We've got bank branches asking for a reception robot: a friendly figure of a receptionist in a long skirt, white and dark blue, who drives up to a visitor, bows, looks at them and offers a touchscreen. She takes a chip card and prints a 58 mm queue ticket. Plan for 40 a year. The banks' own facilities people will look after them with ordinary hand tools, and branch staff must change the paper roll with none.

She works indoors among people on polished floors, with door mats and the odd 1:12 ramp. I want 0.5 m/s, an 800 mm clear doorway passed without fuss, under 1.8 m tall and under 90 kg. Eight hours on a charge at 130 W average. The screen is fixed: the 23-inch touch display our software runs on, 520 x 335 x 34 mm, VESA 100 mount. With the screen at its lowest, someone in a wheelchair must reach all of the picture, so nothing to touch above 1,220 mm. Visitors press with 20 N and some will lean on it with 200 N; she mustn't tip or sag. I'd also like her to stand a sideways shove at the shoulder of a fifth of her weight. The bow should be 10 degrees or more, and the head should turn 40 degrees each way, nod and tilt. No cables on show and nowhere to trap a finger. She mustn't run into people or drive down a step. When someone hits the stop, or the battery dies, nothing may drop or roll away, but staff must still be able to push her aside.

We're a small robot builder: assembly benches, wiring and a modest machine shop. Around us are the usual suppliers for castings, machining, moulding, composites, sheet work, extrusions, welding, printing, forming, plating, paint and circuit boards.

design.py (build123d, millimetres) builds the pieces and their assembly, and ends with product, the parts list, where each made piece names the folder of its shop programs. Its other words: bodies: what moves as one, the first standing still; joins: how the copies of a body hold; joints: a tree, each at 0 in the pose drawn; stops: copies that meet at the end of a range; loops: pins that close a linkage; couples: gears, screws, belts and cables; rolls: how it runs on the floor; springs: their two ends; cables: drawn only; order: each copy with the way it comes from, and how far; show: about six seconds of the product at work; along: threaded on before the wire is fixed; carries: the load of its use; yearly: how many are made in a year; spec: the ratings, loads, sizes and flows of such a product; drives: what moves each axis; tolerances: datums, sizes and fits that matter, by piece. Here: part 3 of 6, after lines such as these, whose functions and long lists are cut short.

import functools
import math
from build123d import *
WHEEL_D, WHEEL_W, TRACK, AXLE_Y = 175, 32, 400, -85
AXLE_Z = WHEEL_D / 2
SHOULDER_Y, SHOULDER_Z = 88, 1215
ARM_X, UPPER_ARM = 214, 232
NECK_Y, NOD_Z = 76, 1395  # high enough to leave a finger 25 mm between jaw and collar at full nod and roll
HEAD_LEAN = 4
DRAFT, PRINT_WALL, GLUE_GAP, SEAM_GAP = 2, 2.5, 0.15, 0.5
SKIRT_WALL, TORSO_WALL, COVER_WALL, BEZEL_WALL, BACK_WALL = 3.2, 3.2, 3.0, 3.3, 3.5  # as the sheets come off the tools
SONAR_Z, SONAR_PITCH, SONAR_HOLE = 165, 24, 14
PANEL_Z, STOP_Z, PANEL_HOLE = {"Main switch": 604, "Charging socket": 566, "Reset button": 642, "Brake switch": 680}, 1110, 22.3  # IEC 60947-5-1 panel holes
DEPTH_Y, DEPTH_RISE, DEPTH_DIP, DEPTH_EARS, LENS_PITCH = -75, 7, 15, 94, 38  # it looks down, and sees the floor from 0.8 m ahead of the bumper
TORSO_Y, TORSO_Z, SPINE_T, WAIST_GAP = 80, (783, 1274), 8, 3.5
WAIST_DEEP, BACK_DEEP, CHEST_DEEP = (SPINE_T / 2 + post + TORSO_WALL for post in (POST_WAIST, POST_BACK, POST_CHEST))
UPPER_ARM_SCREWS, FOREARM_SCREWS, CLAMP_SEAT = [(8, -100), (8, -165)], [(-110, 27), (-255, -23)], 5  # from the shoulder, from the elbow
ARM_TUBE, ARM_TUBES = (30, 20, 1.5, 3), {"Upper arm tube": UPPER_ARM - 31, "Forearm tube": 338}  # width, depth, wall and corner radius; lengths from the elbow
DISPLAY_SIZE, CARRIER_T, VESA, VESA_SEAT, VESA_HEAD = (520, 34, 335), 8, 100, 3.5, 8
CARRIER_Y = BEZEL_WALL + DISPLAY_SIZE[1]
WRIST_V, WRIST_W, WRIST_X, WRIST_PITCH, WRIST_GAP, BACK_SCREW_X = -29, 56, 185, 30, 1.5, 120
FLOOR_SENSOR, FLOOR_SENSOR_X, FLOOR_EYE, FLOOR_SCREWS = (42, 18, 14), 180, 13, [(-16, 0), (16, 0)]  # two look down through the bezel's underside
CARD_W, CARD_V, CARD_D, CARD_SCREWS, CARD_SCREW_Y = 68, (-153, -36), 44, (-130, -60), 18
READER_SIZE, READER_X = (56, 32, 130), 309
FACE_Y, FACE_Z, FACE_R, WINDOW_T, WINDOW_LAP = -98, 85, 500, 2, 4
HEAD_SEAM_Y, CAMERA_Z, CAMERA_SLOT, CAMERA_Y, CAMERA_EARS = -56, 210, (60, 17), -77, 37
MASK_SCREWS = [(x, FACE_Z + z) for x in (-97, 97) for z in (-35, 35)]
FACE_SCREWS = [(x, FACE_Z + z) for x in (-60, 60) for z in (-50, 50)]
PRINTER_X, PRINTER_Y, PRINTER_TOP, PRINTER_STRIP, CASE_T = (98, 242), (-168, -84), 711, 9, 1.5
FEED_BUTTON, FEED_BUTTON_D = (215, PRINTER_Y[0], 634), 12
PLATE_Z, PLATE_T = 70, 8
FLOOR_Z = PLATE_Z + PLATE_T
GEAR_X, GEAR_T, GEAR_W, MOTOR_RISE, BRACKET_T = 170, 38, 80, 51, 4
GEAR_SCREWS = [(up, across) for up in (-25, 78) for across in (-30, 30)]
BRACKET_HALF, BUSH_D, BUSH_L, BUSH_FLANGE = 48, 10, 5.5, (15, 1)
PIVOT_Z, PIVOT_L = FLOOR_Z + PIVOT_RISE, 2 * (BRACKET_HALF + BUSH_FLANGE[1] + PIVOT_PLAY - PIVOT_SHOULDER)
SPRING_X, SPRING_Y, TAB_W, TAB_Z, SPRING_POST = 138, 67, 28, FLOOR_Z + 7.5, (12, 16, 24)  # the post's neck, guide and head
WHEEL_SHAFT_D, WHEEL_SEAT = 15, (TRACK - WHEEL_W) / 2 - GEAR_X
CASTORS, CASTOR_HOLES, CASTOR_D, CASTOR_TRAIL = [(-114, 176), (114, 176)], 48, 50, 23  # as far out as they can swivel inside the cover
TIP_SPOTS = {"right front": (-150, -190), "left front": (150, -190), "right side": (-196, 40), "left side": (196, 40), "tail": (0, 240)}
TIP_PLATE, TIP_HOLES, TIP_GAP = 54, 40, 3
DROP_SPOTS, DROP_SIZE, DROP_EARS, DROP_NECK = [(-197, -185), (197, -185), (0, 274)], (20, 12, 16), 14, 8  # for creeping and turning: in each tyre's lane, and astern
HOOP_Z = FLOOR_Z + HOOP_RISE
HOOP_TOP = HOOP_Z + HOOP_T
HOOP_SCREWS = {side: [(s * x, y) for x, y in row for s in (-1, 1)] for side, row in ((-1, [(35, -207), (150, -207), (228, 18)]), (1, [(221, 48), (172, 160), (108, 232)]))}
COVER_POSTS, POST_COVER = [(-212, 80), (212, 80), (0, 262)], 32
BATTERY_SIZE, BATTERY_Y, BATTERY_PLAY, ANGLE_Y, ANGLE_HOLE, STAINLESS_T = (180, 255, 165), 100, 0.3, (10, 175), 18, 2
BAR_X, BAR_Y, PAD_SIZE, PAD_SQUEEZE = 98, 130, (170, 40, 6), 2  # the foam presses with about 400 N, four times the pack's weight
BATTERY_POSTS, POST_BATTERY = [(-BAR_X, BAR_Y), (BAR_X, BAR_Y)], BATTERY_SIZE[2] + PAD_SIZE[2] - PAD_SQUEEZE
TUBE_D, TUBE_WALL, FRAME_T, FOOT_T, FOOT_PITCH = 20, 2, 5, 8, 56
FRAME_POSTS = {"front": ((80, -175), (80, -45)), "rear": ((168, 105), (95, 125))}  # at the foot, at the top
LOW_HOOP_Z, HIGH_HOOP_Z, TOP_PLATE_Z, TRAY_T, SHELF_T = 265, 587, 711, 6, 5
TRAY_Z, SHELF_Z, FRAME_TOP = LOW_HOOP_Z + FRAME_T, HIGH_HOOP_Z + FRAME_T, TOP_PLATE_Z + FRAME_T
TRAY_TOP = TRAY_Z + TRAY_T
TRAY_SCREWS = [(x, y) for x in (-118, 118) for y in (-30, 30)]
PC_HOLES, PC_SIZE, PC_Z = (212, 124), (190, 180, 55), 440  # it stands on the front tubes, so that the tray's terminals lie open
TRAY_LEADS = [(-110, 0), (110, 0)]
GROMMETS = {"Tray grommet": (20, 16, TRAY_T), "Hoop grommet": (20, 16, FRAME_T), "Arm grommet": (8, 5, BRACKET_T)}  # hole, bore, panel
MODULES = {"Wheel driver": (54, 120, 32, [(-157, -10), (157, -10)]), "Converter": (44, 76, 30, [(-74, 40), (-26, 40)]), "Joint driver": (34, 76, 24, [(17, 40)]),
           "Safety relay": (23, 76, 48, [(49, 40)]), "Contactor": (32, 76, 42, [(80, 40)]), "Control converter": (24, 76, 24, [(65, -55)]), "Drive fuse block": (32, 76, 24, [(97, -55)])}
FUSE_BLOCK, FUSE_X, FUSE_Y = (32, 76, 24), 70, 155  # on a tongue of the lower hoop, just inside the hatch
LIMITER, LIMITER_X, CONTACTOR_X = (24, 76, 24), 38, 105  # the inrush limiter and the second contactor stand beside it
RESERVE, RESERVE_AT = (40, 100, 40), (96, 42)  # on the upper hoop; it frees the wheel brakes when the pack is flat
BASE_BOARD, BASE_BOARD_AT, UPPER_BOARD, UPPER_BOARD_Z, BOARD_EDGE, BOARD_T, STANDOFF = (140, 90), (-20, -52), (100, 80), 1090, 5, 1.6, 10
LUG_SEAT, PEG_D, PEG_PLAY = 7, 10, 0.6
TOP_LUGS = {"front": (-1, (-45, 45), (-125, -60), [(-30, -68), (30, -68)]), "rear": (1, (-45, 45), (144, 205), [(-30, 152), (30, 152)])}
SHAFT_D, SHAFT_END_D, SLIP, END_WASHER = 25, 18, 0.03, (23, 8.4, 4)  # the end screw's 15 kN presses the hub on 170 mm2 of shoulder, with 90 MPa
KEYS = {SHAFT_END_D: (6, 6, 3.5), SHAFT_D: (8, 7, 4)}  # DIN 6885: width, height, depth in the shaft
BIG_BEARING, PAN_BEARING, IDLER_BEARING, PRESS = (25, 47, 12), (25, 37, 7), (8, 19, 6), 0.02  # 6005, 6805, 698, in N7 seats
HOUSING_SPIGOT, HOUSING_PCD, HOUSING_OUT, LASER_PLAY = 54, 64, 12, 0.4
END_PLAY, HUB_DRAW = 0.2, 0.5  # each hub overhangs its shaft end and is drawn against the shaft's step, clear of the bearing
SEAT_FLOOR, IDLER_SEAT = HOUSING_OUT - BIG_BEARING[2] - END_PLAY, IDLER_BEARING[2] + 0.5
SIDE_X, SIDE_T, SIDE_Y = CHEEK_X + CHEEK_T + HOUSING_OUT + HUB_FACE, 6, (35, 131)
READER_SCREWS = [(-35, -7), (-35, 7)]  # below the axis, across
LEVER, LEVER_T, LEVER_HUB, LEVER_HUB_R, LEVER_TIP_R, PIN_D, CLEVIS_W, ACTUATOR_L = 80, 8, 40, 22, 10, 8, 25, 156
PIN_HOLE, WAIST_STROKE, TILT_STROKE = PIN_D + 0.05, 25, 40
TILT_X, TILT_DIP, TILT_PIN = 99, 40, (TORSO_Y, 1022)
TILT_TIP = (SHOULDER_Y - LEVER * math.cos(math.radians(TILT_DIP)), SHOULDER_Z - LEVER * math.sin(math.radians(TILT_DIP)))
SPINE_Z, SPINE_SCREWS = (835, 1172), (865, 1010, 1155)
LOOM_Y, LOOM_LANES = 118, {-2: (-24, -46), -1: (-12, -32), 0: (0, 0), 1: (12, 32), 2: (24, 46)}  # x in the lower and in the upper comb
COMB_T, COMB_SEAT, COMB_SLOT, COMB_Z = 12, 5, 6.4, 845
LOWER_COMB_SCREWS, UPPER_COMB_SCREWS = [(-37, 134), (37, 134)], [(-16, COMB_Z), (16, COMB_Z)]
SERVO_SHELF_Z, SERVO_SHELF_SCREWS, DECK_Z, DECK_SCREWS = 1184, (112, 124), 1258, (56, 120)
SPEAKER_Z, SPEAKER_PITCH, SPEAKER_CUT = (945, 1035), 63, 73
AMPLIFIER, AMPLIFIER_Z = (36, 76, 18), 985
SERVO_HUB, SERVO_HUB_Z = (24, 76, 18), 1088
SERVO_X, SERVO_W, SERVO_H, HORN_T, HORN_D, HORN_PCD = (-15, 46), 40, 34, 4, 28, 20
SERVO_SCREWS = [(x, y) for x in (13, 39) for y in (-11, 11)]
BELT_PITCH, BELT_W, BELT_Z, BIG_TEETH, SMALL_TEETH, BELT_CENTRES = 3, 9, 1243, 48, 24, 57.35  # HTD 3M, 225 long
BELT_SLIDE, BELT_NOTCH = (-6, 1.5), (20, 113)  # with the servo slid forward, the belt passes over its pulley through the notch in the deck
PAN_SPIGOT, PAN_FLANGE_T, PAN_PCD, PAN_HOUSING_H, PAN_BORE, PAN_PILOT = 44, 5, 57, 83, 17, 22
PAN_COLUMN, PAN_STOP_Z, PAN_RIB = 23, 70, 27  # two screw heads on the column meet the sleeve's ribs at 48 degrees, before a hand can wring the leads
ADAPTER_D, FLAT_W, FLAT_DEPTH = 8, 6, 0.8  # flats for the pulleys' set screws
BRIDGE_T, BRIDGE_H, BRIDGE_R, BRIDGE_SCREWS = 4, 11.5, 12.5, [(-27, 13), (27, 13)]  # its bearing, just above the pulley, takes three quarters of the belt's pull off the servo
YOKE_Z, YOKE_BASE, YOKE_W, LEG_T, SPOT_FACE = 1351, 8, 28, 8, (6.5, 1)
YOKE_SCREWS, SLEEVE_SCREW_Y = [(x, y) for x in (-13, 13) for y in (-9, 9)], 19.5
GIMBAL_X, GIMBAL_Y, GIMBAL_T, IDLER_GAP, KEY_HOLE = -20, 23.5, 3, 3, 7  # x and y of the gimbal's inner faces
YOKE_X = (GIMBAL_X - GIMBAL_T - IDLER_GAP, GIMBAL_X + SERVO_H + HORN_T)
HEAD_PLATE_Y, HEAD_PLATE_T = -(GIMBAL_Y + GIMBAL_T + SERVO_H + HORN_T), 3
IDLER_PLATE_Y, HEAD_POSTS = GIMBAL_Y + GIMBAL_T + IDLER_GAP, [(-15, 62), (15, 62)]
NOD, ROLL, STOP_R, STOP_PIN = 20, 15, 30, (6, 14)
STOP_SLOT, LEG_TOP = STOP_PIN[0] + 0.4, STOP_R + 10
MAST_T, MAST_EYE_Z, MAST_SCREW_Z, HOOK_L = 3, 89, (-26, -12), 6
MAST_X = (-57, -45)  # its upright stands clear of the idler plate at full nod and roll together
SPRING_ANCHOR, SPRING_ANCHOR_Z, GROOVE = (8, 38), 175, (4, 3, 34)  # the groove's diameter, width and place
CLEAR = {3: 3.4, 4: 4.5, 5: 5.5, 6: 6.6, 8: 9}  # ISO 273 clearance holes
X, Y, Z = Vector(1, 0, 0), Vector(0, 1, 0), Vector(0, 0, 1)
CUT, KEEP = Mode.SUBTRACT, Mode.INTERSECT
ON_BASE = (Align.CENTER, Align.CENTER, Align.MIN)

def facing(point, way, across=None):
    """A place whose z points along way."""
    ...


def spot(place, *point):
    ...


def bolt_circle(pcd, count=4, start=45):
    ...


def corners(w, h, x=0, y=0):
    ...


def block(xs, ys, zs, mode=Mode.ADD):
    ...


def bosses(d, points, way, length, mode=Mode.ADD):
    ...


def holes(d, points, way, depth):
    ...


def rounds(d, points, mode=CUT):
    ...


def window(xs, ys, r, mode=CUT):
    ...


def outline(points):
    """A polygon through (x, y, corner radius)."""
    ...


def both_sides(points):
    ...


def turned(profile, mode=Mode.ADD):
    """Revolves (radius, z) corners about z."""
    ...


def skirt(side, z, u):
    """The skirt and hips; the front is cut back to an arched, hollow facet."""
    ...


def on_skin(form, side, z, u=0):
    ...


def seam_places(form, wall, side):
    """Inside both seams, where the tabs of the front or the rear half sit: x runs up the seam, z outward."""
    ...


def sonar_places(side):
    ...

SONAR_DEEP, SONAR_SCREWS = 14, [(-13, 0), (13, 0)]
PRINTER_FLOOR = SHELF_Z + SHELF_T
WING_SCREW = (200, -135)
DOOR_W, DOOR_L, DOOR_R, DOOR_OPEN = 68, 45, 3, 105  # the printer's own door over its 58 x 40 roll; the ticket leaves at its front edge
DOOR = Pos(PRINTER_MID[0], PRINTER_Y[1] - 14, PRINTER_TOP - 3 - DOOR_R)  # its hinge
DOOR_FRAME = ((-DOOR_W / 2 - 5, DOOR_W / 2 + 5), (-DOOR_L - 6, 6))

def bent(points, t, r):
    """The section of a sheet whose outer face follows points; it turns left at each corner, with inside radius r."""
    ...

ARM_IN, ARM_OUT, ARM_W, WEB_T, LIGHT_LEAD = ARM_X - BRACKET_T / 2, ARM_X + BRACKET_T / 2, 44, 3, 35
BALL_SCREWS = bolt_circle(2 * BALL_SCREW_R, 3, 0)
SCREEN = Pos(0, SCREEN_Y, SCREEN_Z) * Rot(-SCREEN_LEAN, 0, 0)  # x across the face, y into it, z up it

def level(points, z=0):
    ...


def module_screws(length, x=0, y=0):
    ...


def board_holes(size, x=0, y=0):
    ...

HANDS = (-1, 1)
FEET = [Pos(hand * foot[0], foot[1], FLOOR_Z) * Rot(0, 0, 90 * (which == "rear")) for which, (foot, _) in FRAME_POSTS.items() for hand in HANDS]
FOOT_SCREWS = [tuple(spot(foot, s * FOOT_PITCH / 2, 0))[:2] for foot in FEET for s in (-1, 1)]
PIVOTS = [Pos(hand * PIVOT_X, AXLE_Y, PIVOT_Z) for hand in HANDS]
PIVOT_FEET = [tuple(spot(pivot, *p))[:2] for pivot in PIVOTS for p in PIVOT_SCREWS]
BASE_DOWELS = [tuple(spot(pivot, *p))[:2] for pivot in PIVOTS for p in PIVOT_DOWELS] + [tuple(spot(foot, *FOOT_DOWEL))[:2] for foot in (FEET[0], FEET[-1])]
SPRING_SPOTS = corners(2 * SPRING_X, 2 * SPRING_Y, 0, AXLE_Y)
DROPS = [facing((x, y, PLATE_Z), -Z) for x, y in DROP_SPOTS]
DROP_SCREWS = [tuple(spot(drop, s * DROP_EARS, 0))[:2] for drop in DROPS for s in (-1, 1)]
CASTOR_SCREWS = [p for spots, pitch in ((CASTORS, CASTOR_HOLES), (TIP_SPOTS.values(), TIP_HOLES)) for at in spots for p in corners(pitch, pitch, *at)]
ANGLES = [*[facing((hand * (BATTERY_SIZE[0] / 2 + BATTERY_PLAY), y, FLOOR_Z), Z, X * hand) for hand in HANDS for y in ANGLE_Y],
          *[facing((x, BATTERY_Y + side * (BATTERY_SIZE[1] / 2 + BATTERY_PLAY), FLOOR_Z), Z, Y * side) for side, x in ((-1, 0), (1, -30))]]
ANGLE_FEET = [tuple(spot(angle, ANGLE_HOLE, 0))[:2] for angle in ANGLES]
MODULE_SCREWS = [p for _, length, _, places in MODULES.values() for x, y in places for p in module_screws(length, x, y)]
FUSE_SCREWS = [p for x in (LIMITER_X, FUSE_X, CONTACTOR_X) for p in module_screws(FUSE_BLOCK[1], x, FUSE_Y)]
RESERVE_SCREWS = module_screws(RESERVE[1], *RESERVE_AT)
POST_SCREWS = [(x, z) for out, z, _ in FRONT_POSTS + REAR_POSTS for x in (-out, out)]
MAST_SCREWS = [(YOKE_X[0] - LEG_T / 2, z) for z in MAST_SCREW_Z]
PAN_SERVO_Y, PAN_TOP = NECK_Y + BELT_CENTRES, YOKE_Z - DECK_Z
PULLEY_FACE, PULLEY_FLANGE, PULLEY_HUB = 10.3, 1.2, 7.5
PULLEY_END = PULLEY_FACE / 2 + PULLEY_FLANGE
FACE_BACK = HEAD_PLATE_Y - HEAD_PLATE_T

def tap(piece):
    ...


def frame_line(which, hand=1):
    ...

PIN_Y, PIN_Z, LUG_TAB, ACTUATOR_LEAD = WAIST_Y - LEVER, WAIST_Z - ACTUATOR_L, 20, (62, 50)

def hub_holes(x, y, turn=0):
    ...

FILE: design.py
def make_spine_plate():
    with BuildPart() as plate:
        with BuildSketch():
            window((-SIDE_X, SIDE_X), SPINE_Z, 1, Mode.ADD)
            rounds(SPEAKER_CUT, [(0, z) for z in SPEAKER_Z])
            rounds(CLEAR[4], POST_SCREWS)
            window((-40, 40), (1120, 1146), 12)
        extrude(amount=SPINE_T)
        tap("Spine plate")
    return plate.part


def make_lower_comb():
    """Keeps the loom off the top plate's edges and takes its pull; the cable ties round the fingers are left out"""
    with BuildPart() as comb:
        with BuildSketch():
            window((-44, 44), (LOOM_Y - 13, LOOM_Y + 24), 3, Mode.ADD)
            for x, _ in LOOM_LANES.values():
                window((x - COMB_SLOT / 2, x + COMB_SLOT / 2), (LOOM_Y - 20, LOOM_Y + 10), 2.5)
        extrude(amount=COMB_T)
        holes(CLEAR[4], LOWER_COMB_SCREWS, Z, COMB_T)
        holes(8, level(LOWER_COMB_SCREWS, COMB_SEAT), Z, COMB_T)
    return comb.part


def make_upper_comb():
    """Holds the loom to the spine, above its slack; the cable ties are left out"""
    root = TORSO_Y + SPINE_T / 2
    with BuildPart() as comb:
        with BuildSketch():
            add(outline(both_sides([(26, root, 1), (55, LOOM_Y - 14, 5), (55, LOOM_Y + 17, 2)])))
            for _, x in LOOM_LANES.values():
                window((x - COMB_SLOT / 2, x + COMB_SLOT / 2), (LOOM_Y - 6, LOOM_Y + 25), 2.5)
        extrude(amount=COMB_T / 2, both=True)
        holes(CLEAR[4], [(x, root) for x, _ in UPPER_COMB_SCREWS], Y, COMB_SEAT)
        holes(8, [(x, root + COMB_SEAT) for x, _ in UPPER_COMB_SCREWS], Y, 60)
    return comb.part


def belt_slots():
    with BuildSketch() as sketch:
        with Locations(*[(x, PAN_SERVO_Y + y + sum(BELT_SLIDE) / 2) for x, y in SERVO_SCREWS]):
            SlotCenterToCenter(BELT_SLIDE[1] - BELT_SLIDE[0], CLEAR[4], rotation=90)
    return sketch.sketch


def make_servo_shelf():
    with BuildPart() as shelf:
        with BuildSketch():
            add(outline(both_sides([(SIDE_X, 105, 1), (SIDE_X, SIDE_Y[1], 1), (48, PAN_SERVO_Y + 23, 6)])))
            add(belt_slots(), mode=CUT)
        extrude(amount=SPINE_T)
        tap("Servo shelf")
    return shelf.part


def make_neck_deck():
    with BuildPart() as deck:
        with BuildSketch():
            window((-SIDE_X, SIDE_X), (NECK_Y - 35, DECK_SCREWS[1] + 7), 2, Mode.ADD)
            window((-BELT_NOTCH[0], BELT_NOTCH[0]), (BELT_NOTCH[1], PAN_SERVO_Y + 10), 4)
            rounds(PAN_SPIGOT + LASER_PLAY, [(0, NECK_Y)])
        extrude(amount=SPINE_T)
        tap("Neck deck")
    return deck.part


def make_arm_bracket(hand):
    """From the shoulder hub round the elbow to a flange on the screen carrier."""
    t, w, seat = BRACKET_T, ARM_W / 2, CARRIER_Y + CARRIER_T
    wrist = Pos(0, -SHOULDER_Y, -SHOULDER_Z) * SCREEN * Pos(0, seat, WRIST_V)
    low, high = (spot(wrist, 0, 24, s * WRIST_W / 2) for s in (-1, 1))
    with BuildPart() as bracket:
        with BuildSketch(Plane.YZ):
            Circle(45)
            add(outline([(w, 0, 0), (w, -UPPER_ARM - w, 12), (-295, -UPPER_ARM - w, 30), (low.Y, low.Z, 0), (high.Y, high.Z, 0), (-295, w - UPPER_ARM, 0), (-w, w - UPPER_ARM, 6), (-w, 0, 0)]))
            for y, z in FOREARM_SCREWS:  # ears beside the tube
                add(Pos(y, -UPPER_ARM) * outline(both_sides([(24, 0, 0), (5, z + math.copysign(7, z), 6)])))
            hub_holes(0, 0, TILT_DIP)
            rounds(CLEAR[4], [(y, up) for up, y in BALL_SCREWS] + [(y, z - UPPER_ARM) for y, z in FOREARM_SCREWS])
            rounds(GROMMETS["Arm grommet"][0], [(LIGHT_LEAD, 0)])
        extrude(amount=t / 2, both=True)
        with BuildSketch(Plane(wrist)):
            add(bent([(WRIST_X - ARM_X - 10, 0), (t / 2, 0), (t / 2, 24)], t, t))
        extrude(amount=WRIST_W / 2, both=True)
        with Locations(*[wrist * facing((WRIST_X - ARM_X, 0, s * WRIST_PITCH / 2), Y) for s in (-1, 1)]):
            Cylinder(CLEAR[6] / 2, 3 * t, mode=CUT)
        if hand < 0:
            mirror(about=Plane.YZ, mode=Mode.REPLACE)
    return bracket.part


def make_arm_tube(name):
    """Mitred at the elbow, where z = 0; x points to the inside of the bend."""
    w, d, wall, r = ARM_TUBE
    with BuildPart() as tube:
        with BuildSketch(Plane.XY.offset(-w)):
            RectangleRounded(w, d, r)
            RectangleRounded(w - 2 * wall, d - 2 * wall, r - wall, mode=CUT)
        extrude(amount=w + ARM_TUBES[name])
        split(bisect_by=Plane(Rot(0, -45, 0)))
    return tube.part


def make_screen_carrier():
    low, high = WRIST_V - WRIST_W / 2, WRIST_V + WRIST_W / 2
    with BuildPart() as carrier:
        with BuildSketch():
            add(outline(both_sides([(64, -62, 10), (90, low, 10), (ARM_OUT + 8, low, 6), (ARM_OUT + 8, high, 6), (110, high, 20), (60, 62, 10)])))
            window((-38, 38), (-30, 38), 10)
            rounds(CLEAR[4], corners(VESA, VESA))  # VESA 100
        extrude(amount=CARRIER_T)
        holes(VESA_HEAD, corners(VESA, VESA), Z, CARRIER_T - VESA_SEAT)
        tap("Screen carrier")
    return carrier.part


# ================================================================ neck
def make_pan_housing():
    seat, w, top, spigot = (PAN_BEARING[1] - PRESS) / 2, PAN_BEARING[2], PAN_HOUSING_H, PAN_SPIGOT / 2
    with BuildPart() as housing:
        turned([(seat + 0.5, -w), (spigot - 0.5, -w), (spigot, 0.5 - w), (spigot, 0), (34, 0), (34, PAN_FLANGE_T), (PAN_COLUMN, PAN_FLANGE_T), (PAN_COLUMN, top - 0.5), (PAN_COLUMN - 0.5, top),
                (seat + 0.5, top), (seat, top - 0.5), (seat, top - w), (seat - 2, top - w), (seat - 2, 0), (seat, 0), (seat, 0.5 - w)])  # seats 37 N7
        holes(CLEAR[4], bolt_circle(PAN_PCD), Z, PAN_FLANGE_T)
        tap("Pan housing")
    return housing.part


ADAPTER_Z = SERVO_SHELF_Z + SERVO_H + HORN_T
FLATS = {"Pan shaft": (PAN_BEARING[0] / 2 - FLAT_DEPTH, BELT_Z - DECK_Z), "Pulley adapter": (ADAPTER_D / 2 - FLAT_DEPTH, BELT_Z - PULLEY_END - PULLEY_HUB / 2 - ADAPTER_Z)}  # x, z


def screw_flat(piece):
    x, z = FLATS[piece]
    block((x, x + 2), (-10, 10), (z - FLAT_W / 2, z + FLAT_W / 2), CUT)


def make_pan_shaft():
    bore, r, end, pilot = PAN_BORE / 2, (PAN_BEARING[0] - SLIP) / 2, BELT_Z - 6 - DECK_Z, (PAN_PILOT - 0.05) / 2
    with BuildPart() as shaft:
        turned([(bore + 1, end), (r - 0.5, end), (r, end + 0.5), (r, PAN_HOUSING_H), (14, PAN_HOUSING_H), (14, PAN_TOP - 6), (23.5, PAN_TOP - 6), (23.5, PAN_TOP),
                (pilot, PAN_TOP), (pilot, PAN_TOP + 2.5), (pilot - 0.5, PAN_TOP + 3), (bore + 1, PAN_TOP + 3), (bore, PAN_TOP + 2), (bore, end + 1)])
        screw_flat("Pan shaft")
        tap("Pan shaft")
    return shaft.part


def make_pulley_adapter():
    seat, r = BELT_Z - PULLEY_END - PULLEY_HUB - ADAPTER_Z, (ADAPTER_D - SLIP) / 2
    top = DECK_Z - ADAPTER_Z
    with BuildPart() as adapter:
        turned([(0, 0), (HORN_D / 2, 0), (HORN_D / 2, 3), (6, 3), (6, seat), (r, seat), (r, top - 0.5), (r - 0.5, top), (0, top)])
        screw_flat("Pulley adapter")
        holes(CLEAR[3], bolt_circle(HORN_PCD), Z, 3)
    return adapter.part


IDLER_LIP = 16


def bridge_outline():
    x, y = BRIDGE_SCREWS[1]
    return outline(both_sides([(9, -BRIDGE_R - 0.5, 10), (x + 7, y - 6, 5), (x + 7, y + 8, 5)]))


def bridge_slots():
    with BuildSketch() as sketch:
        with Locations(*BRIDGE_SCREWS):
            SlotCenterToCenter(2 * BELT_SLIDE[1], CLEAR[4], rotation=90)
    return sketch.sketch


def make_pulley_bridge():
    """It lies over the deck's notch with its boss down, and is screwed tight where the tensioned belt has left the pulley."""
    with BuildPart() as bridge:
        extrude(bridge_outline(), BRIDGE_T)
        extrude(bridge_slots(), BRIDGE_T, mode=CUT)
        Cylinder(BRIDGE_R, BRIDGE_H, align=ON_BASE)
        Hole(IDLER_LIP / 2)
        holes(IDLER_BEARING[1] - PRESS / 2, [(0, 0, BRIDGE_H)], -Z, IDLER_BEARING[2])  # seat 19 N7
    return bridge.part


def make_yoke():
    (left, right), foot = YOKE_X, YOKE_Z - NOD_Z
    with BuildPart() as yoke:
        with BuildSketch(Plane.XZ):
            window((left - LEG_T, right + LEG_T), (foot, YOKE_W / 2), 1, Mode.ADD)
            window((left - LEG_T, 0), (foot, LEG_TOP), 1, Mode.ADD)
            window(YOKE_X, (foot + YOKE_BASE, LEG_TOP + 10), 5.5)
        extrude(amount=YOKE_W / 2, both=True)
        holes(PAN_PILOT, [(0, 0, foot)], Z, 20)
        holes(CLEAR[3], level(YOKE_SCREWS, foot), Z, 20)
        holes(SPOT_FACE[0], level(YOKE_SCREWS, foot + YOKE_BASE - SPOT_FACE[1]), Z, 20)
        holes(CLEAR[3], [(right, y, z) for y, z in bolt_circle(HORN_PCD)], X, LEG_T)
        holes(IDLER_LIP, [(left, 0, 0)], -X, LEG_T)
        holes(IDLER_BEARING[1] - PRESS / 2, [(left - LEG_T, 0, 0)], X, IDLER_SEAT)  # seat 19 N7, deep enough for the servo to set the bearing's place
        holes(STOP_PIN[0], [(left, 0, STOP_R)], -X, LEG_T)
        tap("Yoke")
    return yoke.part


IDLER_REACH = IDLER_GAP + LEG_T


def make_idler_pin():
    """It ends short of its bearing's face, so that screw and washer clamp the inner ring."""
    r, step, end = (IDLER_BEARING[0] - 0.01) / 2, IDLER_REACH - IDLER_BEARING[2], IDLER_REACH - END_PLAY  # 8 g6
    with BuildPart() as pin:
        turned([(2.1, 0), (5.5, 0), (5.5, step), (r, step), (r, end - 0.3), (r - 0.3, end), (2.1, end)])
    return pin.part


def stop_slot(swing):
    with BuildSketch() as sketch:
        with BuildLine(mode=Mode.PRIVATE):
            arc = CenterArc((0, 0), STOP_R, 90 - swing, 2 * swing)
        SlotArc(arc, STOP_SLOT)
    return sketch.sketch


KEY_HOLES = [(across, GIMBAL_Y + GIMBAL_T, up) for up, across in SERVO_SCREWS]  # the driver's way to the roll servo's screws


def make_gimbal():
    t = GIMBAL_T
    x, y = GIMBAL_X - t, GIMBAL_Y + t
    with BuildPart() as gimbal:
        with BuildSketch(Plane.XY.offset(SERVO_X[0] + 3)):
            add(bent([(17, y), (x, y), (x, -y), (17, -y)], t, t))
        extrude(amount=SERVO_X[1] - SERVO_X[0] - 3)
        extrude(Plane.YZ.offset(x) * stop_slot(NOD), t, dir=X, mode=CUT)
        extrude(Plane.XZ.offset(-y) * stop_slot(ROLL), t, dir=-Y, mode=CUT)
        holes(CLEAR[3], [(x, across, up) for up, across in SERVO_SCREWS], X, t)
        holes(CLEAR[3], [(across, -y, up) for up, across in SERVO_SCREWS], Y, t)
        holes(CLEAR[4], [(x, 0, 0)], X, t)
        holes(KEY_HOLE, KEY_HOLES, -Y, t)
        tap("Gimbal")
    return gimbal.part


def make_balance_mast():
    """Seen from the front: it rises from the yoke, and reaches over the head's posts to an eye above the crossing of the axes."""
    x, top, under = MAST_SCREWS[0][0], MAST_EYE_Z + 6, MAST_EYE_Z - 6
    foot, knee, (outer, inner) = MAST_SCREW_Z[0] - 5, MAST_SCREW_Z[1] + 6, MAST_X
    with BuildPart() as mast:
        with BuildSketch():
            add(outline([(x + 5, foot, 2), (x + 5, knee, 10), (inner, 30, 20), (inner, under, 22), (6, under, 3), (6, top, 3), (outer, top, 34), (outer, 24, 30), (x - 5, foot, 2)]))
            rounds(CLEAR[3], [*MAST_SCREWS, (0, MAST_EYE_Z)])
        extrude(amount=MAST_T)
    return mast.part


def make_spring_anchor():
    (d, length), (root, w, at) = SPRING_ANCHOR, GROOVE
    with BuildPart() as anchor:
        Cylinder(d / 2, length, align=ON_BASE)
        chamfer(anchor.edges().filter_by(GeomType.CIRCLE), 0.5)
        ring(d, root, at - w / 2, at + w / 2, CUT)
        tap("Spring anchor")
    return anchor.part


def make_head_carrier():
    (x, low), (_, high) = MASK_SCREWS[2:]
    with BuildPart() as carrier:
        with BuildSketch():
            add(outline(both_sides([(14, -16, 10), (70, 26, 8), (x + 7, low - 8, 5), (x + 7, high + 8, 5), (66, 144, 8), (20, 144, 6), (8, SPRING_ANCHOR_Z + 8, 6)])))
            window((-46, 46), (78, 126), 10)
            for hand in HANDS:
                window((hand * 58, hand * 86), (60, 110), 8)
            rounds(CLEAR[3], MASK_SCREWS + FACE_SCREWS + bolt_circle(HORN_PCD))
            rounds(CLEAR[4], [*HEAD_POSTS, (0, SPRING_ANCHOR_Z)])
        extrude(amount=HEAD_PLATE_T)
    return carrier.part


def idler_plate_outline():
    x, y = HEAD_POSTS[1]
    return outline(both_sides([(12, -13, 11), (x + 9, y + 8, 7)]))


def make_idler_plate():
    with BuildPart() as plate:
        extrude(idler_plate_outline(), LEG_T)
        holes(CLEAR[4], HEAD_POSTS, Z, LEG_T)
        holes(STOP_PIN[0], [(0, STOP_R)], Z, LEG_T)
        holes(IDLER_LIP, [(0, 0)], Z, LEG_T)
        holes(IDLER_BEARING[1] - PRESS / 2, [(0, 0, LEG_T)], -Z, IDLER_SEAT)  # seat 19 N7
    return plate.part


# ================================================================ bought units, to their outer sizes
def ring(outer, inner, z0, z1, mode=Mode.ADD):
    turned([(inner / 2, z0), (outer / 2, z0), (outer / 2, z1), (inner / 2, z1)], mode)


def slab(xs, ys, zs, r):
    with BuildSketch(Plane.XY.offset(zs[0])) as sketch:
        window(xs, ys, r, Mode.ADD)
    extrude(sketch.sketch, zs[1] - zs[0])


def make_ring(outer, inner, height):
    """Washers, inserts and LED rings."""
    with BuildPart() as part:
        ring(outer, inner, 0, height)
    return part.part


def make_grommet(hole, bore, panel):
    r, bead, lip = hole / 2, hole / 2 + 0.6, hole / 2 + 1.5
    with BuildPart() as grommet:
        turned([(bore / 2, -1.5), (r - 0.5, -1.5), (bead, 0), (r, 0), (r, panel), (lip, panel), (lip, panel + 1.5), (bore / 2, panel + 1.5)])
    return grommet.part


def make_bearing_ring(size, split_d, outer):
    bore, outside, w = size
    near, far, edge = (split_d / 2 + 0.05, outside / 2, -0.3) if outer else (split_d / 2, bore / 2, 0.3)
    with BuildPart() as part:
        turned([(near, 0), (far + edge, 0), (far, 0.3), (far, w - 0.3), (far + edge, w), (near, w)])
    return part.part


def make_wheel_gearhead():
    with BuildPart() as head:
        slab((-35, MOTOR_RISE + GEAR_W / 2), (-GEAR_W / 2, GEAR_W / 2), (-GEAR_T, 0), 6)
        bosses(36, [(0, 0)], Z, 3)
        holes(20.1, [(0, 0, 3)], -Z, 35)
        tap("Wheel gearhead")
    return head.part


MOTOR_STACK = (-GEAR_T, -GEAR_T - 57, -GEAR_T - 86, -GEAR_T - 108)  # ends of motor, brake and encoder


def make_wheel_motor():
    with BuildPart() as motor:
        slab((MOTOR_RISE - GEAR_W / 2, MOTOR_RISE + GEAR_W / 2), (-GEAR_W / 2, GEAR_W / 2), (-GEAR_T - 10, -GEAR_T), 6)
        bosses(GEAR_W - 2, [(MOTOR_RISE, 0, MOTOR_STACK[1])], Z, 50)
    return motor.part


def make_motor_can(k, d):
    with BuildPart() as can:
        bosses(d, [(MOTOR_RISE, 0, MOTOR_STACK[k + 1])], Z, MOTOR_STACK[k] - MOTOR_STACK[k + 1])
        chamfer(can.edges().sort_by(Axis.Z)[0], 2)
    return can.part


def make_wheel_axle():
    with BuildPart() as axle:
        end = WHEEL_SEAT + WHEEL_W - 0.5
        turned([(0, -31.9), (10, -31.9), (10, WHEEL_SEAT), (WHEEL_SHAFT_D / 2, WHEEL_SEAT), (WHEEL_SHAFT_D / 2, end - 1), (WHEEL_SHAFT_D / 2 - 1, end), (0, end)])
        with BuildSketch(Plane((4.5, 0, WHEEL_SEAT + WHEEL_W / 2), Z, X)):  # key 5 x 5 x 25
            SlotOverall(25, 5)
        extrude(amount=5)
        tap("Wheel axle")
    return axle.part


def make_wheel_centre():
    r = WHEEL_SHAFT_D / 2 + SLIP / 2
    with BuildPart() as wheel:
        turned([(r, 0), (18, 0), (20, 11), (66, 12), (68, 0), (73, 0), (73, WHEEL_W), (68, WHEEL_W), (66, 20), (20, 21), (18, WHEEL_W), (r, WHEEL_W)])
        block((0, 9.8), (-2.5, 2.5), (0, WHEEL_W), CUT)
        holes(26, bolt_circle(86, 6), Z, WHEEL_W)
    return wheel.part


def make_tyre():
    with BuildPart() as tyre:
        ring(WHEEL_D, 146, 0, WHEEL_W)
        fillet(tyre.edges().filter_by(GeomType.CIRCLE).sort_by(SortBy.RADIUS)[-2:], 8)
    return tyre.part


CASTOR_AXLE, TIP_AXLE = (0, CASTOR_TRAIL, CASTOR_D / 2 - PLATE_Z), (0, 0, CASTOR_D / 2 + TIP_GAP - PLATE_Z)


def make_castor_plate():
    with BuildPart() as plate:
        slab((-30, 30), (-30, 30), (-2, 0), 5)
        holes(6.2, corners(CASTOR_HOLES, CASTOR_HOLES), -Z, 2)
        turned([(0, -2), (15, -2), (18.5, -5.9), (4, -5.9), (4, -12.1), (6, -12.1), (4, -14), (0, -14)])  # upper race and king pin
    return plate.part


def make_castor_fork():
    _, y, z = CASTOR_AXLE
    with BuildPart() as fork:
        with BuildSketch(Plane.YZ):
            add(outline([(-20, -10, 0), (20, -10, 0), (y + 10, z - 9, 7), (y - 6, z - 9, 7), (-20, -18, 0)]))
        extrude(amount=14.5, both=True)
        block((-12.5, 12.5), (-30, 50), (-70, -12), CUT)
        turned([(0, -10), (20, -10), (18.5, -6), (0, -6)])
        holes(8.2, [(0, 0)], -Z, 13)
        bosses(6, [(-17, y, z)], X, 34)
    return fork.part


def make_castor_wheel(axle=CASTOR_AXLE):
    with BuildPart() as wheel:
        with Locations(facing(axle, X)):
            Cylinder(CASTOR_D / 2, 20)
            fillet(wheel.edges().filter_by(GeomType.CIRCLE), 3)
            Cylinder(7.5, 24.6)
            Cylinder(3.1, 30, mode=CUT)
    return wheel.part


def make_fixed_fork():
    z, half = TIP_AXLE[2], TIP_PLATE / 2
    with BuildPart() as fork:
        with BuildSketch(Plane.YZ):
            add(outline(both_sides([(16, 0, 0), (8, z - 9, 7)])))
        extrude(amount=14.5, both=True)
        block((-12.5, 12.5), (-30, 30), (-70, 0), CUT)
        slab((-half, half), (-half, half), (-2, 0), 5)
        holes(6.2, corners(TIP_HOLES, TIP_HOLES), -Z, 2)
        bosses(6, [(-17, 0, z)], X, 34)
    return fork.part


def make_pivot_bush():
    bore, r, (flange, t) = PIN_HOLE / 2, BUSH_D / 2, BUSH_FLANGE
    with BuildPart() as bush:
        turned([(bore, t - BUSH_L), (r - 0.3, t - BUSH_L), (r, t - BUSH_L + 0.5), (r, 0), (flange / 2, 0), (flange / 2, t), (bore, t)])
    return bush.part


def make_dowel(d, length):
    with BuildPart() as dowel:
        Cylinder(d / 2, length, align=ON_BASE)
        chamfer(dowel.edges().filter_by(GeomType.CIRCLE), d / 10)
    return dowel.part


def make_drop_sensor():
    w, d, h = DROP_SIZE
    with BuildPart() as sensor:
        slab((-w / 2, w / 2), (-d / 2, d / 2), (0, h), 2)
        slab((-DROP_EARS - 4, DROP_EARS + 4), (-4, 4), (0, 2), 3)
        bosses(6, [(-w / 4, 0, h), (w / 4, 0, h)], Z, 1)
        bosses(DROP_NECK, [(0, 0)], -Z, PLATE_T + 2)  # the lead's sleeve
        holes(CLEAR[3], [(-DROP_EARS, 0), (DROP_EARS, 0)], Z, 2)
    return sensor.part


def make_battery():
    w, d, h = BATTERY_SIZE
    with BuildPart() as pack:
        slab((-w / 2, w / 2), (-d / 2, d / 2), (0, h), 8)
        fillet(pack.edges().group_by(Axis.Z)[-1], 4)
        block((FUSE_X - 11, FUSE_X + 11), (d / 2, d / 2 + 24), (h - 45, h - 20))  # keyed socket for power and data
    return pack.part


def make_foam_pad():
    with BuildPart() as pad:
        Box(*PAD_SIZE, align=ON_BASE)  # at its free thickness
    return pad.part


def make_module(w, length, h):
    """A cased driver, converter or relay with two ears and a terminal strip at each end."""
    with BuildPart() as module:
        slab((-w / 2, w / 2), (-length / 2, length / 2), (0, 4), 2)
        slab((-w / 2, w / 2), (11 - length / 2, length / 2 - 11), (0, h - 5), 2)
        for s in (-1, 1):
            block((2 - w / 2, w / 2 - 2), (s * (length / 2 - 21), s * (length / 2 - 13)), (0, h))
        holes(CLEAR[4], module_screws(length), Z, 4)
    return module.part


def make_computer():
    w, d, h = PC_SIZE
    with BuildPart() as case:
        slab((-w / 2, w / 2), (-d / 2, d / 2), (0, h), 5)
        slab((-112, 112), (-70, 70), (0, 2), 4)
        holes(CLEAR[4], corners(*PC_HOLES), Z, 2)
        with Locations((0, 0, h)):
            with GridLocations(12, 0, 13, 1):  # cooling fins
                Box(7, d, 16, mode=CUT)
    return case.part


def make_sonar():
    with BuildPart() as sonar:
        slab((-17, 17), (-22, 22), (-SONAR_DEEP - 1.6, -SONAR_DEEP), 2)
        bosses(16, [(0, s * SONAR_PITCH / 2, -SONAR_DEEP) for s in (-1, 1)], Z, 10.5)
        block((-3, 3), (-6, 6), (-SONAR_DEEP - 6, -SONAR_DEEP))  # socket
        holes(3.2, level(SONAR_SCREWS, -SONAR_DEEP), -Z, 2)
    return sonar.part


def make_depth_sensor():
    with BuildPart() as sensor:
        slab((-12, 12), (-82, 82), (-20, 12), 8)
        slab((-6, 6), (-DEPTH_EARS - 5, DEPTH_EARS + 5), (-2, 0), 3)
        bosses(12, [(0, y, 12) for y in (-38, 0, 38)], Z, 2)
        holes(3.2, [(0, -DEPTH_EARS), (0, DEPTH_EARS)], -Z, 2)
    return sensor.part


def make_floor_sensor():
    w, d, h = FLOOR_SENSOR
    with BuildPart() as sensor:
        slab((-w / 2, w / 2), (-d / 2, d / 2), (0, h), 3)
        bosses(FLOOR_EYE, [(0, 0)], -Z, BEZEL_WALL)
        chamfer(sensor.edges().sort_by(Axis.Z)[0], 0.5)
        tap("Floor sensor")
    return sensor.part


def make_camera():
    with BuildPart() as camera:
        slab((-6, 6), (-CAMERA_EARS - 4, CAMERA_EARS + 4), (-1.6, 0), 3)
        bosses(9, [(0, 0)], Z, 8)
        bosses(6, [(0, -19), (0, 19)], Z, 6)  # microphones
        block((-4, 2), (-6, 6), (-6, 0))  # socket
        holes(3.2, [(0, -CAMERA_EARS), (0, CAMERA_EARS)], -Z, 2)
    return camera.part


def make_ticket_printer():
    (x0, x1), (y0, y1) = PRINTER_X, PRINTER_Y
    top = PRINTER_TOP - 3 - CASE_T
    with BuildPart() as printer:
        slab((x0 + CASE_T + 0.4, x1 - CASE_T), (y0 + CASE_T + 0.4, y1 - CASE_T), (PRINTER_FLOOR, top - 0.4), 3)
        chamfer(printer.edges().group_by(Axis.Z)[-1], 2)
        bosses(6, [(x0 + 30, WING_SCREW[1], PRINTER_FLOOR)], -Z, 1.5)
        with Locations(DOOR):
            block(*DOOR_FRAME, (-DOOR_R, DOOR_R))
            block((-DOOR_W / 2 - 0.3, DOOR_W / 2 + 0.3), (-DOOR_L - 2, DOOR_R * math.tan(math.radians(DOOR_OPEN / 2))), (-DOOR_R, DOOR_R), CUT)
            block((4 - DOOR_W / 2, DOOR_W / 2 - 4), (-DOOR_L, -DOOR_R), (-DOOR_L - DOOR_R, 0), CUT)  # the roll's well
            holes(DOOR_R + 0.2, [(-DOOR_W / 2 - 3.5, 0, 0)], X, DOOR_W + 7)
        tap("Ticket printer")
    return printer.part


def make_printer_door():
    with BuildPart() as door:
        block((-DOOR_W / 2, DOOR_W / 2), (-DOOR_L, 0), (-DOOR_R, DOOR_R))
        bosses(2 * DOOR_R, [(-DOOR_W / 2, 0, 0)], X, DOOR_W)
        bosses(DOOR_R, [(-DOOR_W / 2 - 3, 0, 0)], X, DOOR_W + 6)
        block((-15, 15), (2 - DOOR_L, 5 - DOOR_L), (0, DOOR_R + 2.5))  # finger grip
    return door.part


def make_feed_button():
    with BuildPart() as button:
        bosses(FEED_BUTTON_D, [(0, 0, -CASE_T - 0.4)], Z, CASE_T + 2)
        fillet(button.edges().sort_by(Axis.Z)[-1], 1)
    return button.part


def make_wing_screw():
    with BuildPart() as screw:
        turned([(0, -12), (3, -12), (3, 0), (6.5, 0), (5, 8), (0, 8)])
        with BuildSketch(Plane.XZ):
            add(outline(both_sides([(4, 1, 0), (19, 11, 4), (12, 20, 4), (3, 7, 0)])))
        extrude(amount=1.2, both=True)
    return screw.part


def make_panel_unit(profile):
    """Stop button, switch or charging socket: its front, and the M22 barrel behind the panel."""
    with BuildPart() as unit:
        turned([(0, -40), (10, -40), (10, -13), (11, -13), (11, 0), *profile])
    return unit.part


STOP_HEAD = [(14.7, 0), (14.7, 11), (10, 11), (10, 20), (20, 22), (20, 32), (14, 38), (0, 39)]
SWITCH_HEAD = [(14.5, 0), (14.5, 3), (13, 5), (10, 5), (10, 7), (0, 7.5)]
SOCKET_HEAD = [(14.5, 0), (14.5, 3), (12, 3), (12, 6), (9, 6), (9, -8), (0, -8)]
KEY_HEAD = [(14.5, 0), (14.5, 3), (11, 5), (11, 10), (4, 10), (4, 9), (0, 9)]


def hexagon(flats, z0, z1, mode=Mode.ADD):
    with BuildSketch(Plane.XY.offset(z0)) as sketch:
        RegularPolygon(flats / 2, 6, major_radius=False)
    extrude(sketch.sketch, z1 - z0, mode=mode)


def make_nut(d, flats, height):
    with BuildPart() as nut:
        hexagon(flats, 0, height)
        Hole(d / 2)
    return nut.part


def make_standoff(name, d, flats, length, stud):
    with BuildPart() as standoff:
        hexagon(flats, 0, length)
        bosses(d, [(0, 0)], -Z, stud)
        tap(name)
    return standoff.part


def clevis(z, way):
    block((-CLEVIS_W / 2, CLEVIS_W / 2), (-10, 10), (z, z + 22 * way))
    bosses(20, [(-CLEVIS_W / 2, 0, z)], X, CLEVIS_W)
    block((-LEVER_T / 2 - 0.2, LEVER_T / 2 + 0.2), (-11, 11), (z - 11 * way, z + 15 * way), CUT)
    holes(PIN_HOLE, [(-CLEVIS_W, 0, z)], X, 2 * CLEVIS_W)


def make_actuator_case(stroke):
    with BuildPart() as case:
        slab((-22, 22), (-22, 60), (17, 44), 21)
        bosses(33, [(0, 0, 44)], Z, 41 + stroke)
        bosses(34, [(0, 38, 44)], Z, 46)
        holes(20.1, [(0, 0, 46)], Z, 45 + stroke)
        clevis(0, 1)
    return case.part


def make_actuator_rod(stroke, length):
    with BuildPart() as rod:
        bosses(20, [(0, 0, length - 20)], -Z, 42 + stroke)
        clevis(length, -1)
    return rod.part


def make_shoulder_screw(length):
    with BuildPart() as bolt:
        turned([(0, -11), (3, -11), (3, 0), (PIN_D / 2, 0), (PIN_D / 2, length), (6.5, length), (6.5, length + 5.5), (0, length + 5.5)])
        hexagon(4, length + 2, length + 6, CUT)
    return bolt.part


def make_key(d, length):
    width, height, _ = KEYS[d]
    with BuildPart() as key:
        with BuildSketch(Plane((0, 0, 0), Z, X)):
            SlotOverall(length, width)
        extrude(amount=height)
    return key.part


def make_encoder_ring():
    with BuildPart() as part:
        turned([(SHAFT_D / 2, 2), (20.5, 2), (20.5, 10), (18.5, 10), (18.5, 18), (SHAFT_D / 2, 18)])
        tap("Encoder ring")
    return part.part


def make_encoder_reader():
    with BuildPart() as reader:
        slab((-40, -21.3), (-12, 12), (0, 11), 2)
        holes(CLEAR[3], READER_SCREWS, Z, 11)
    return reader.part

def make_speaker():
    with BuildPart() as speaker:
        slab((-39, 39), (-39, 39), (0, 2), 8)
        turned([(0, 0), (35.5, 0), (22, -20), (25, -20), (25, -34), (0, -34)])
        turned([(0, 2), (33, 2), (10, -12), (0, -8)], CUT)
        holes(4, corners(SPEAKER_PITCH, SPEAKER_PITCH), Z, 2)
    return speaker.part


def make_touch_display():
    w, _, h = DISPLAY_SIZE
    with BuildPart() as display:
        block((-w / 2, w / 2), (BEZEL_WALL, CARRIER_Y), (-h / 2, h / 2))
        tap("Touch display")
    return display.part


def make_card_reader():
    w, d, h = READER_SIZE
    low = CARD_V[0] + 6
    with BuildPart() as reader:
        with BuildSketch(Plane.XZ.offset(4 - CARD_D)):
            add(outline([(READER_X - w / 2, low, 0), (READER_X + w / 2, low, 0), (READER_X + w / 2, low + h, 12), (READER_X - w / 2, low + h, 2)]))
        extrude(amount=d)
        block((READER_X - 27.2, READER_X + 27.2), (CARD_D - d, CARD_D - d + 1), (low + h - 60, low + h), CUT)  # ISO 7810 card, 54 x 0.76
        tap("Card reader")
    return reader.part


def make_face_display():
    with BuildPart() as display:
        with BuildSketch(Plane((0, FACE_BACK - 4, FACE_Z), X, -Y)):
            RectangleRounded(168, 220, 8)
        extrude(amount=5)
        bosses(8, [(x, FACE_BACK, z) for x, z in FACE_SCREWS], -Y, 4)
        block((-35, 35), (FACE_BACK - 4, FACE_BACK + 9), (85, 119))  # its video board
        tap("Face display")
    return display.part


def make_servo_case():
    with BuildPart() as case:
        slab(SERVO_X, (-SERVO_W / 2, SERVO_W / 2), (0, SERVO_H - 0.5), 4)
        holes(10.1, [(0, 0, SERVO_H)], -Z, 14.1)
        tap("Servo case")
    return case.part


def make_servo_horn():
    with BuildPart() as horn:
        bosses(HORN_D, [(0, 0, SERVO_H)], Z, HORN_T)
        bosses(10, [(0, 0, SERVO_H)], -Z, 14)
        tap("Servo horn")
    return horn.part


def pitch_radius(teeth):
    return teeth * BELT_PITCH / (2 * math.pi)


BELT_LAND, BELT_BACK = 0.38, 0.8  # from the pitch line


def make_pulley(name, teeth, bore, hub_d, hub):
    r = pitch_radius(teeth) - BELT_LAND
    with BuildPart() as pulley:
        with BuildSketch():
            Circle(r)
            rounds(1.9, bolt_circle(2 * r - 0.6, teeth, 0))
        extrude(amount=PULLEY_FACE / 2, both=True)
        bosses(2 * r + 4, [(0, 0, -PULLEY_END), (0, 0, PULLEY_FACE / 2)], Z, PULLEY_FLANGE)
        bosses(hub_d, [(0, 0)], Z * hub, abs(hub))
        Hole(bore / 2)
        tap(name)
    return pulley.part


def make_belt():
    # back and land only: the teeth lie in the pulleys' grooves
    lean = math.asin((pitch_radius(BIG_TEETH) - pitch_radius(SMALL_TEETH)) / BELT_CENTRES)
    with BuildPart() as belt:
        for out, mode in ((BELT_BACK, Mode.ADD), (-BELT_LAND, CUT)):
            big, small = pitch_radius(BIG_TEETH) + out, pitch_radius(SMALL_TEETH) + out
            (x0, y0), (x1, y1) = ((r * math.cos(lean), y + r * math.sin(lean)) for r, y in ((big, 0), (small, BELT_CENTRES)))
            with BuildSketch():
                with BuildLine():
                    ThreePointArc((-x0, y0), (0, -big), (x0, y0))
                    Line((x0, y0), (x1, y1))
                    ThreePointArc((x1, y1), (0, BELT_CENTRES + small), (-x1, y1))
                    Line((-x1, y1), (-x0, y0))
                make_face()
            extrude(amount=BELT_W / 2, both=True, mode=mode)
    return belt.part


# head diameter, head height, key
HEADS = {"ISO4762": {3: (5.5, 3, 2.5), 4: (7, 4, 3), 5: (8.5, 5, 4), 6: (10, 6, 5), 8: (13, 8, 6)}, "ISO7380": {3: (5.7, 1.65, 2), 4: (7.6, 2.2, 2.5), 6: (10.5, 3.3, 4)},
         "ISO4017": {6: (11, 4, 10)}, "TAPPING": {2.9: (5.5, 2.4, 2)}}
STANDARDS = {"Cap screw": "ISO4762", "Button screw": "ISO7380", "Hexagon screw": "ISO4017", "Set screw": "ISO4026", "Tapping screw": "TAPPING"}


def make_screw(name):
    kind, _, size = name.rpartition(" ")
    d, length = map(float, size.lstrip("M").split("x"))
    tip = [(0, -length), (0.3, -length), (d / 2, 0.8 * d - length)] if kind == "Tapping screw" else [(0, -length), (0.39 * d, -length), (d / 2, 0.11 * d - length)]
    with BuildPart() as screw:
        if kind == "Set screw":
            turned([*tip, (d / 2, 0), (0, 0)])
            hexagon(d / 2, -0.4 * d, 0, CUT)
        elif kind == "Hexagon screw":
            _, h, key = HEADS[STANDARDS[kind]][d]
            turned([*tip, (d / 2, 0), (0, 0)])
            hexagon(key, 0, h)
        else:
            head, h, key = HEADS[STANDARDS[kind]][d]
            crown = [(head / 2, 0.9 * h), (0.45 * head, h)] if kind == "Cap screw" else [(head / 2, 0.2 * h), (0.41 * head, 0.65 * h), (0.26 * head, h)]
            turned([*tip, (d / 2, 0), (head / 2, 0), *crown, (0, h)])
            hexagon(key, 0.4 * h, h, CUT)
    return screw.part


# ================================================================ where everything sits
FITTED = {}  # set: (piece, body, places)
HERE = Location()


def fit(body_name, piece, *places, name=None):
    FITTED[name or piece] = (piece, body_name, places or (HERE,))


def heads(points, way, *frames):
    """Places of screws whose heads face way, in each of the frames."""
    return [frame * facing(p, way) for frame in frames or (HERE,) for p in points]


def upright(points, y):
    return [(x, y, z) for x, z in points]


def on_axis(y, z, x, hands=HANDS, up=Z):
    """On a lateral axis, x to each side, looking outward; the right one comes first."""
    return [facing((hand * x, y, z), X * hand, up) for hand in hands]


def flat_on_side(x):
    """For a plate drawn as seen from the left."""
    return facing((x, 0, 0), X, Y)


def flat_in_front(y):
    """For a plate drawn as seen from the front, with its back at y."""
    return facing((0, y, 0), -Y, X)


def on_front_tubes(z, out):
    """Ahead of the front tubes by out, looking forward; y runs up along them."""
    foot, top = frame_line("front", 0)
    return facing(foot + (top - foot) * ((z - foot.Z) / (top.Z - foot.Z)), X.cross(top - foot), X) * Pos(0, 0, TUBE_D / 2 + out)


def left_right(hand):
    return "left" if hand > 0 else "right"


GEARS = on_axis(AXLE_Y, AXLE_Z, GEAR_X)
CASTOR_PLACES = [Pos(x, y, PLATE_Z) for x, y in CASTORS]
TIP_PLACES = {word: Pos(x, y, PLATE_Z) for word, (x, y) in TIP_SPOTS.items()}
SONAR_SEATS = {side: [place * Pos(0, 0, -SKIRT_WALL - GLUE_GAP) for place in sonar_places(side)] for side in (-1, 1)}
PANEL_PLACES = {unit: on_skin(skirt, 1, z) for unit, z in PANEL_Z.items()}
PC_PLACE = on_front_tubes(PC_Z, FRAME_T)
TORSO, NECK, ACTUATOR = Pos(0, TORSO_Y), Pos(0, NECK_Y, NOD_Z), Pos(0, PIN_Y, PIN_Z)
TILT_ACTUATOR, TILT_KEY = facing((-TILT_X, *TILT_PIN), Vector(0, *TILT_TIP) - Vector(0, *TILT_PIN), X), Z.rotate(Axis.X, TILT_DIP)
STOP_PLACE = TORSO * facing((0, BACK_DEEP, STOP_Z), Y)
DECK, PAN_SERVO = Pos(0, NECK_Y, DECK_Z), Pos(0, PAN_SERVO_Y, SERVO_SHELF_Z)
BRIDGE = facing((0, PAN_SERVO_Y, DECK_Z + BRIDGE_T), -Z)
HEAD = NECK * Rot(-HEAD_LEAN, 0, 0)
NOD_SERVO, ROLL_SERVO = facing((GIMBAL_X, 0, 0), X), HEAD * facing((0, -GIMBAL_Y - GIMBAL_T, 0), -Y)
NOD_IDLER, ROLL_IDLER = HEAD * facing((GIMBAL_X - GIMBAL_T, 0, 0), -X), HEAD * facing((0, GIMBAL_Y + GIMBAL_T, 0), Y)
CAMERA = HEAD * facing((0, CAMERA_Y + 9, CAMERA_Z), -Y)
BASE_BOARD_PLACE, FUSE_PLACE = Pos(*BASE_BOARD_AT, TRAY_TOP + STANDOFF), Pos(FUSE_X, FUSE_Y, TRAY_Z)
LIMITER_PLACE, CONTACTOR_PLACE = (Pos(x, FUSE_Y, TRAY_Z) for x in (LIMITER_X, CONTACTOR_X))
RESERVE_PLACE = Pos(*RESERVE_AT, SHELF_Z)
UPPER_BOARD_PLACE = facing((SIDE_X + SIDE_T + STANDOFF, TORSO_Y, UPPER_BOARD_Z), X)
AMPLIFIER_PLACE = facing((SIDE_X + SIDE_T, TORSO_Y, AMPLIFIER_Z), X)
SERVO_HUB_PLACE = TORSO * facing((0, -SPINE_T / 2, SERVO_HUB_Z), -Y)
MAST_EYE, ANCHOR_EYE = spot(NECK, 0, (YOKE_W + MAST_T) / 2, MAST_EYE_Z), spot(HEAD, 0, HEAD_PLATE_Y + GROOVE[2], SPRING_ANCHOR_Z)
BALANCE = facing(MAST_EYE, ANCHOR_EYE - MAST_EYE, X) * Pos(0, 0, HOOK_L)
BALANCE_SPRING = (0.7, 8, 40, 32, (ANCHOR_EYE - MAST_EYE).length - 2 * HOOK_L)  # as WHEEL_SPRING; it pulls with 7 to 12 N

# chassis
fit("base", "Base plate", Pos(0, 0, PLATE_Z))
fit("base", "Dowel", *heads(level(BASE_DOWELS, PLATE_Z + 1), Z), name="base dowels")
fit("base", "Pivot block", *PIVOTS)
fit("base", "Pivot bolt", *[pivot * facing((0, s * PIVOT_L / 2, 0), Y * s) for pivot in PIVOTS for s in (-1, 1)])
fit("base", "Cap screw M6x16", *heads(level(PIVOT_FEET, PLATE_Z), -Z), name="pivot screws")
fit("base", "Spring post", *heads(level(SPRING_SPOTS, FLOOR_Z), Z))
fit("base", "Wheel spring", *heads(level(SPRING_SPOTS, TAB_Z + BRACKET_T), Z))
fit("base", "Hexagon screw M6x50", *heads(level(SPRING_SPOTS, PLATE_Z), -Z), name="spring post screws")
fit("base", "Castor plate", *CASTOR_PLACES)
for word, place in TIP_PLACES.items():
    unit = "Front castor" if "front" in word else "Steady castor"
    fit("base", f"{unit} fork", place, name=f"{word} fork")
    fit(f"{word} castor", f"{unit} wheel", place, name=f"{word} castor wheel")
fit("base", "Button screw M6x8", *heads(level(CASTOR_SCREWS, PLATE_Z - 2), -Z), name="castor screws")
GEAR_MOTOR = ("Wheel gearhead", "Wheel motor", "Wheel brake", "Wheel encoder")
for word, gear, pivot, castor in zip(map(left_right, HANDS), GEARS, PIVOTS, CASTOR_PLACES):
    for unit in ("Motor bracket", *GEAR_MOTOR):
        fit(f"{word} swing", unit, gear, name=f"{word} {unit}")
    fit(f"{word} swing", "Cap screw M6x16", *heads(level(GEAR_SCREWS, BRACKET_T), Z, gear), name=f"{word} gearhead screws")
    fit(f"{word} swing", "Pivot bush", *[pivot * facing((0, s * BRACKET_HALF, 0), Y * s) for s in (-1, 1)], name=f"{word} bushes")
    for unit, z in (("Wheel axle", 0), ("Wheel centre", WHEEL_SEAT), ("Tyre", WHEEL_SEAT), ("Wheel washer", WHEEL_SEAT + WHEEL_W), ("Cap screw M6x16", WHEEL_SEAT + WHEEL_W + 1.6)):
        fit(f"{word} wheel", unit, gear * Pos(0, 0, z), name=f"{word} {unit}")
    fit(f"{word} castor", "Castor fork", castor, name=f"{word} fork")
    fit(f"{word} castor wheel", "Castor wheel", castor, name=f"{word} castor wheel")
fit("base", "Drop sensor", *DROPS)
fit("base", "Cap screw M3x8", *heads(level(DROP_SCREWS, PLATE_Z - 2), -Z), name="drop screws")
fit("base", "Battery", Pos(0, BATTERY_Y, FLOOR_Z))
fit("base", "Battery post", *heads(level(BATTERY_POSTS, FLOOR_Z), Z))
fit("base", "Cap screw M4x16", *heads(level(BATTERY_POSTS, PLATE_Z), -Z), name="battery post screws")
fit("base", "Battery bar", Pos(0, 0, FLOOR_Z + POST_BATTERY))
fit("base", "Foam pad", facing((0, BAR_Y, FLOOR_Z + POST_BATTERY), -Z))
fit("base", "Cap screw M4x16", *heads(level(BATTERY_POSTS, FLOOR_Z + POST_BATTERY + PLATE_T), Z), name="bar screws")
fit("base", "Battery angle", *ANGLES)
fit("base", "Cap screw M5x8", *heads(level(ANGLE_FEET, FLOOR_Z + STAINLESS_T), Z), name="angle screws")
# welded frame
fit("base", "Frame foot", *FEET)
for word in FRAME_POSTS:
    fit("base", f"{word.title()} frame tube", *[facing(foot, top - foot, Z) for foot, top in (frame_line(word, hand) for hand in HANDS)])
fit("base", "Lower hoop", Pos(0, 0, LOW_HOOP_Z))
fit("base", "Upper hoop", Pos(0, 0, HIGH_HOOP_Z))
fit("base", "Hoop grommet", Pos(*ACTUATOR_LEAD, HIGH_HOOP_Z))
fit("base", "Top plate", Pos(0, 0, TOP_PLATE_Z))
fit("base", "Actuator lug", ACTUATOR * flat_on_side(-LEVER_T / 2))
fit("base", "Computer strap", *[PC_PLACE * Pos(0, s * PC_HOLES[1] / 2, -FRAME_T) for s in (-1, 1)])
fit("base", "Cap screw M8x16", *heads(level(FOOT_SCREWS, FLOOR_Z + FOOT_T), Z), name="frame screws")
# electronics
fit("base", "Fuse block", FUSE_PLACE)
fit("base", "Cap screw M4x8", *heads(level(FUSE_SCREWS, TRAY_Z + 4), Z), name="fuse screws")
fit("base", "Electronics tray", Pos(0, 0, TRAY_Z))
fit("base", "Cap screw M4x10", *heads(level(TRAY_SCREWS, TRAY_TOP), Z), name="tray screws")
for unit, (_, _, _, spots) in MODULES.items():
    fit("base", unit, *heads(level(spots, TRAY_TOP), Z))
fit("base", "Contactor", CONTACTOR_PLACE, name="second contactor")
fit("base", "Inrush limiter", LIMITER_PLACE)
fit("base", "Reserve battery", RESERVE_PLACE)
fit("base", "Cap screw M4x8", *heads(level(RESERVE_SCREWS, SHELF_Z + 4), Z), name="reserve screws")
fit("base", "Cap screw M4x10", *heads(level(MODULE_SCREWS, TRAY_TOP + 4), Z), name="module screws")
fit("base", "Tray grommet", *heads(level(TRAY_LEADS, TRAY_Z), Z))
fit("base", "Computer", PC_PLACE)
fit("base", "Cap screw M4x8", *heads(level(corners(*PC_HOLES), 2), Z, PC_PLACE), name="computer screws")
for link, unit, place, size in (("base", "Base controller", BASE_BOARD_PLACE, BASE_BOARD), ("torso", "Upper controller", UPPER_BOARD_PLACE, UPPER_BOARD)):
    fit(link, unit, place)
    fit(link, "Board standoff", *heads(level(board_holes(size), -STANDOFF), Z, place), name=f"{link} standoffs")
    fit(link, "Cap screw M3x6", *heads(level(board_holes(size), BOARD_T), Z, place), name=f"{link} board screws")
# skirt
fit("base", "Lower cover")
fit("base", "Rear lower cover")
fit("base", "Hoop standoff", *heads(level(HOOP_SCREWS[-1] + HOOP_SCREWS[1], FLOOR_Z), Z))
fit("base", "Cover post", *heads(level(COVER_POSTS, HOOP_TOP), Z))
fit("base", "Cap screw M4x12", *heads(level(COVER_POSTS, HOOP_Z), -Z), name="cover post screws")
for side, word in ((-1, "front"), (1, "rear")):
    for unit in ("skirt", "bumper", "hem trim", "top lug", "waist cover"):
        fit("base", f"{word.title()} {unit}")
    fit("base", f"{word.title()} bumper hoop", Pos(0, 0, HOOP_Z))
    fit("base", "Cap screw M6x16", *heads(level(HOOP_SCREWS[side], HOOP_TOP), Z), name=f"{word} hoop screws")
    fit("base", "Seam tab", *seam_places(skirt, SKIRT_WALL, side), name=f"{word} skirt tabs")
    fit("base", "Sonar holder", *SONAR_SEATS[side], name=f"{word} holders")
    fit("base", "Sonar", *SONAR_SEATS[side], name=f"{word} sonars")
    fit("base", "Tapping screw 2.9x9.5", *heads(level(SONAR_SCREWS, -SONAR_DEEP - 1.6), -Z, *SONAR_SEATS[side]), name=f"{word} sonar screws")
    fit("base", "Cap screw M5x12", *heads(level(TOP_LUGS[word][3], FRAME_TOP + LUG_SEAT), Z), name=f"{word} top screws")
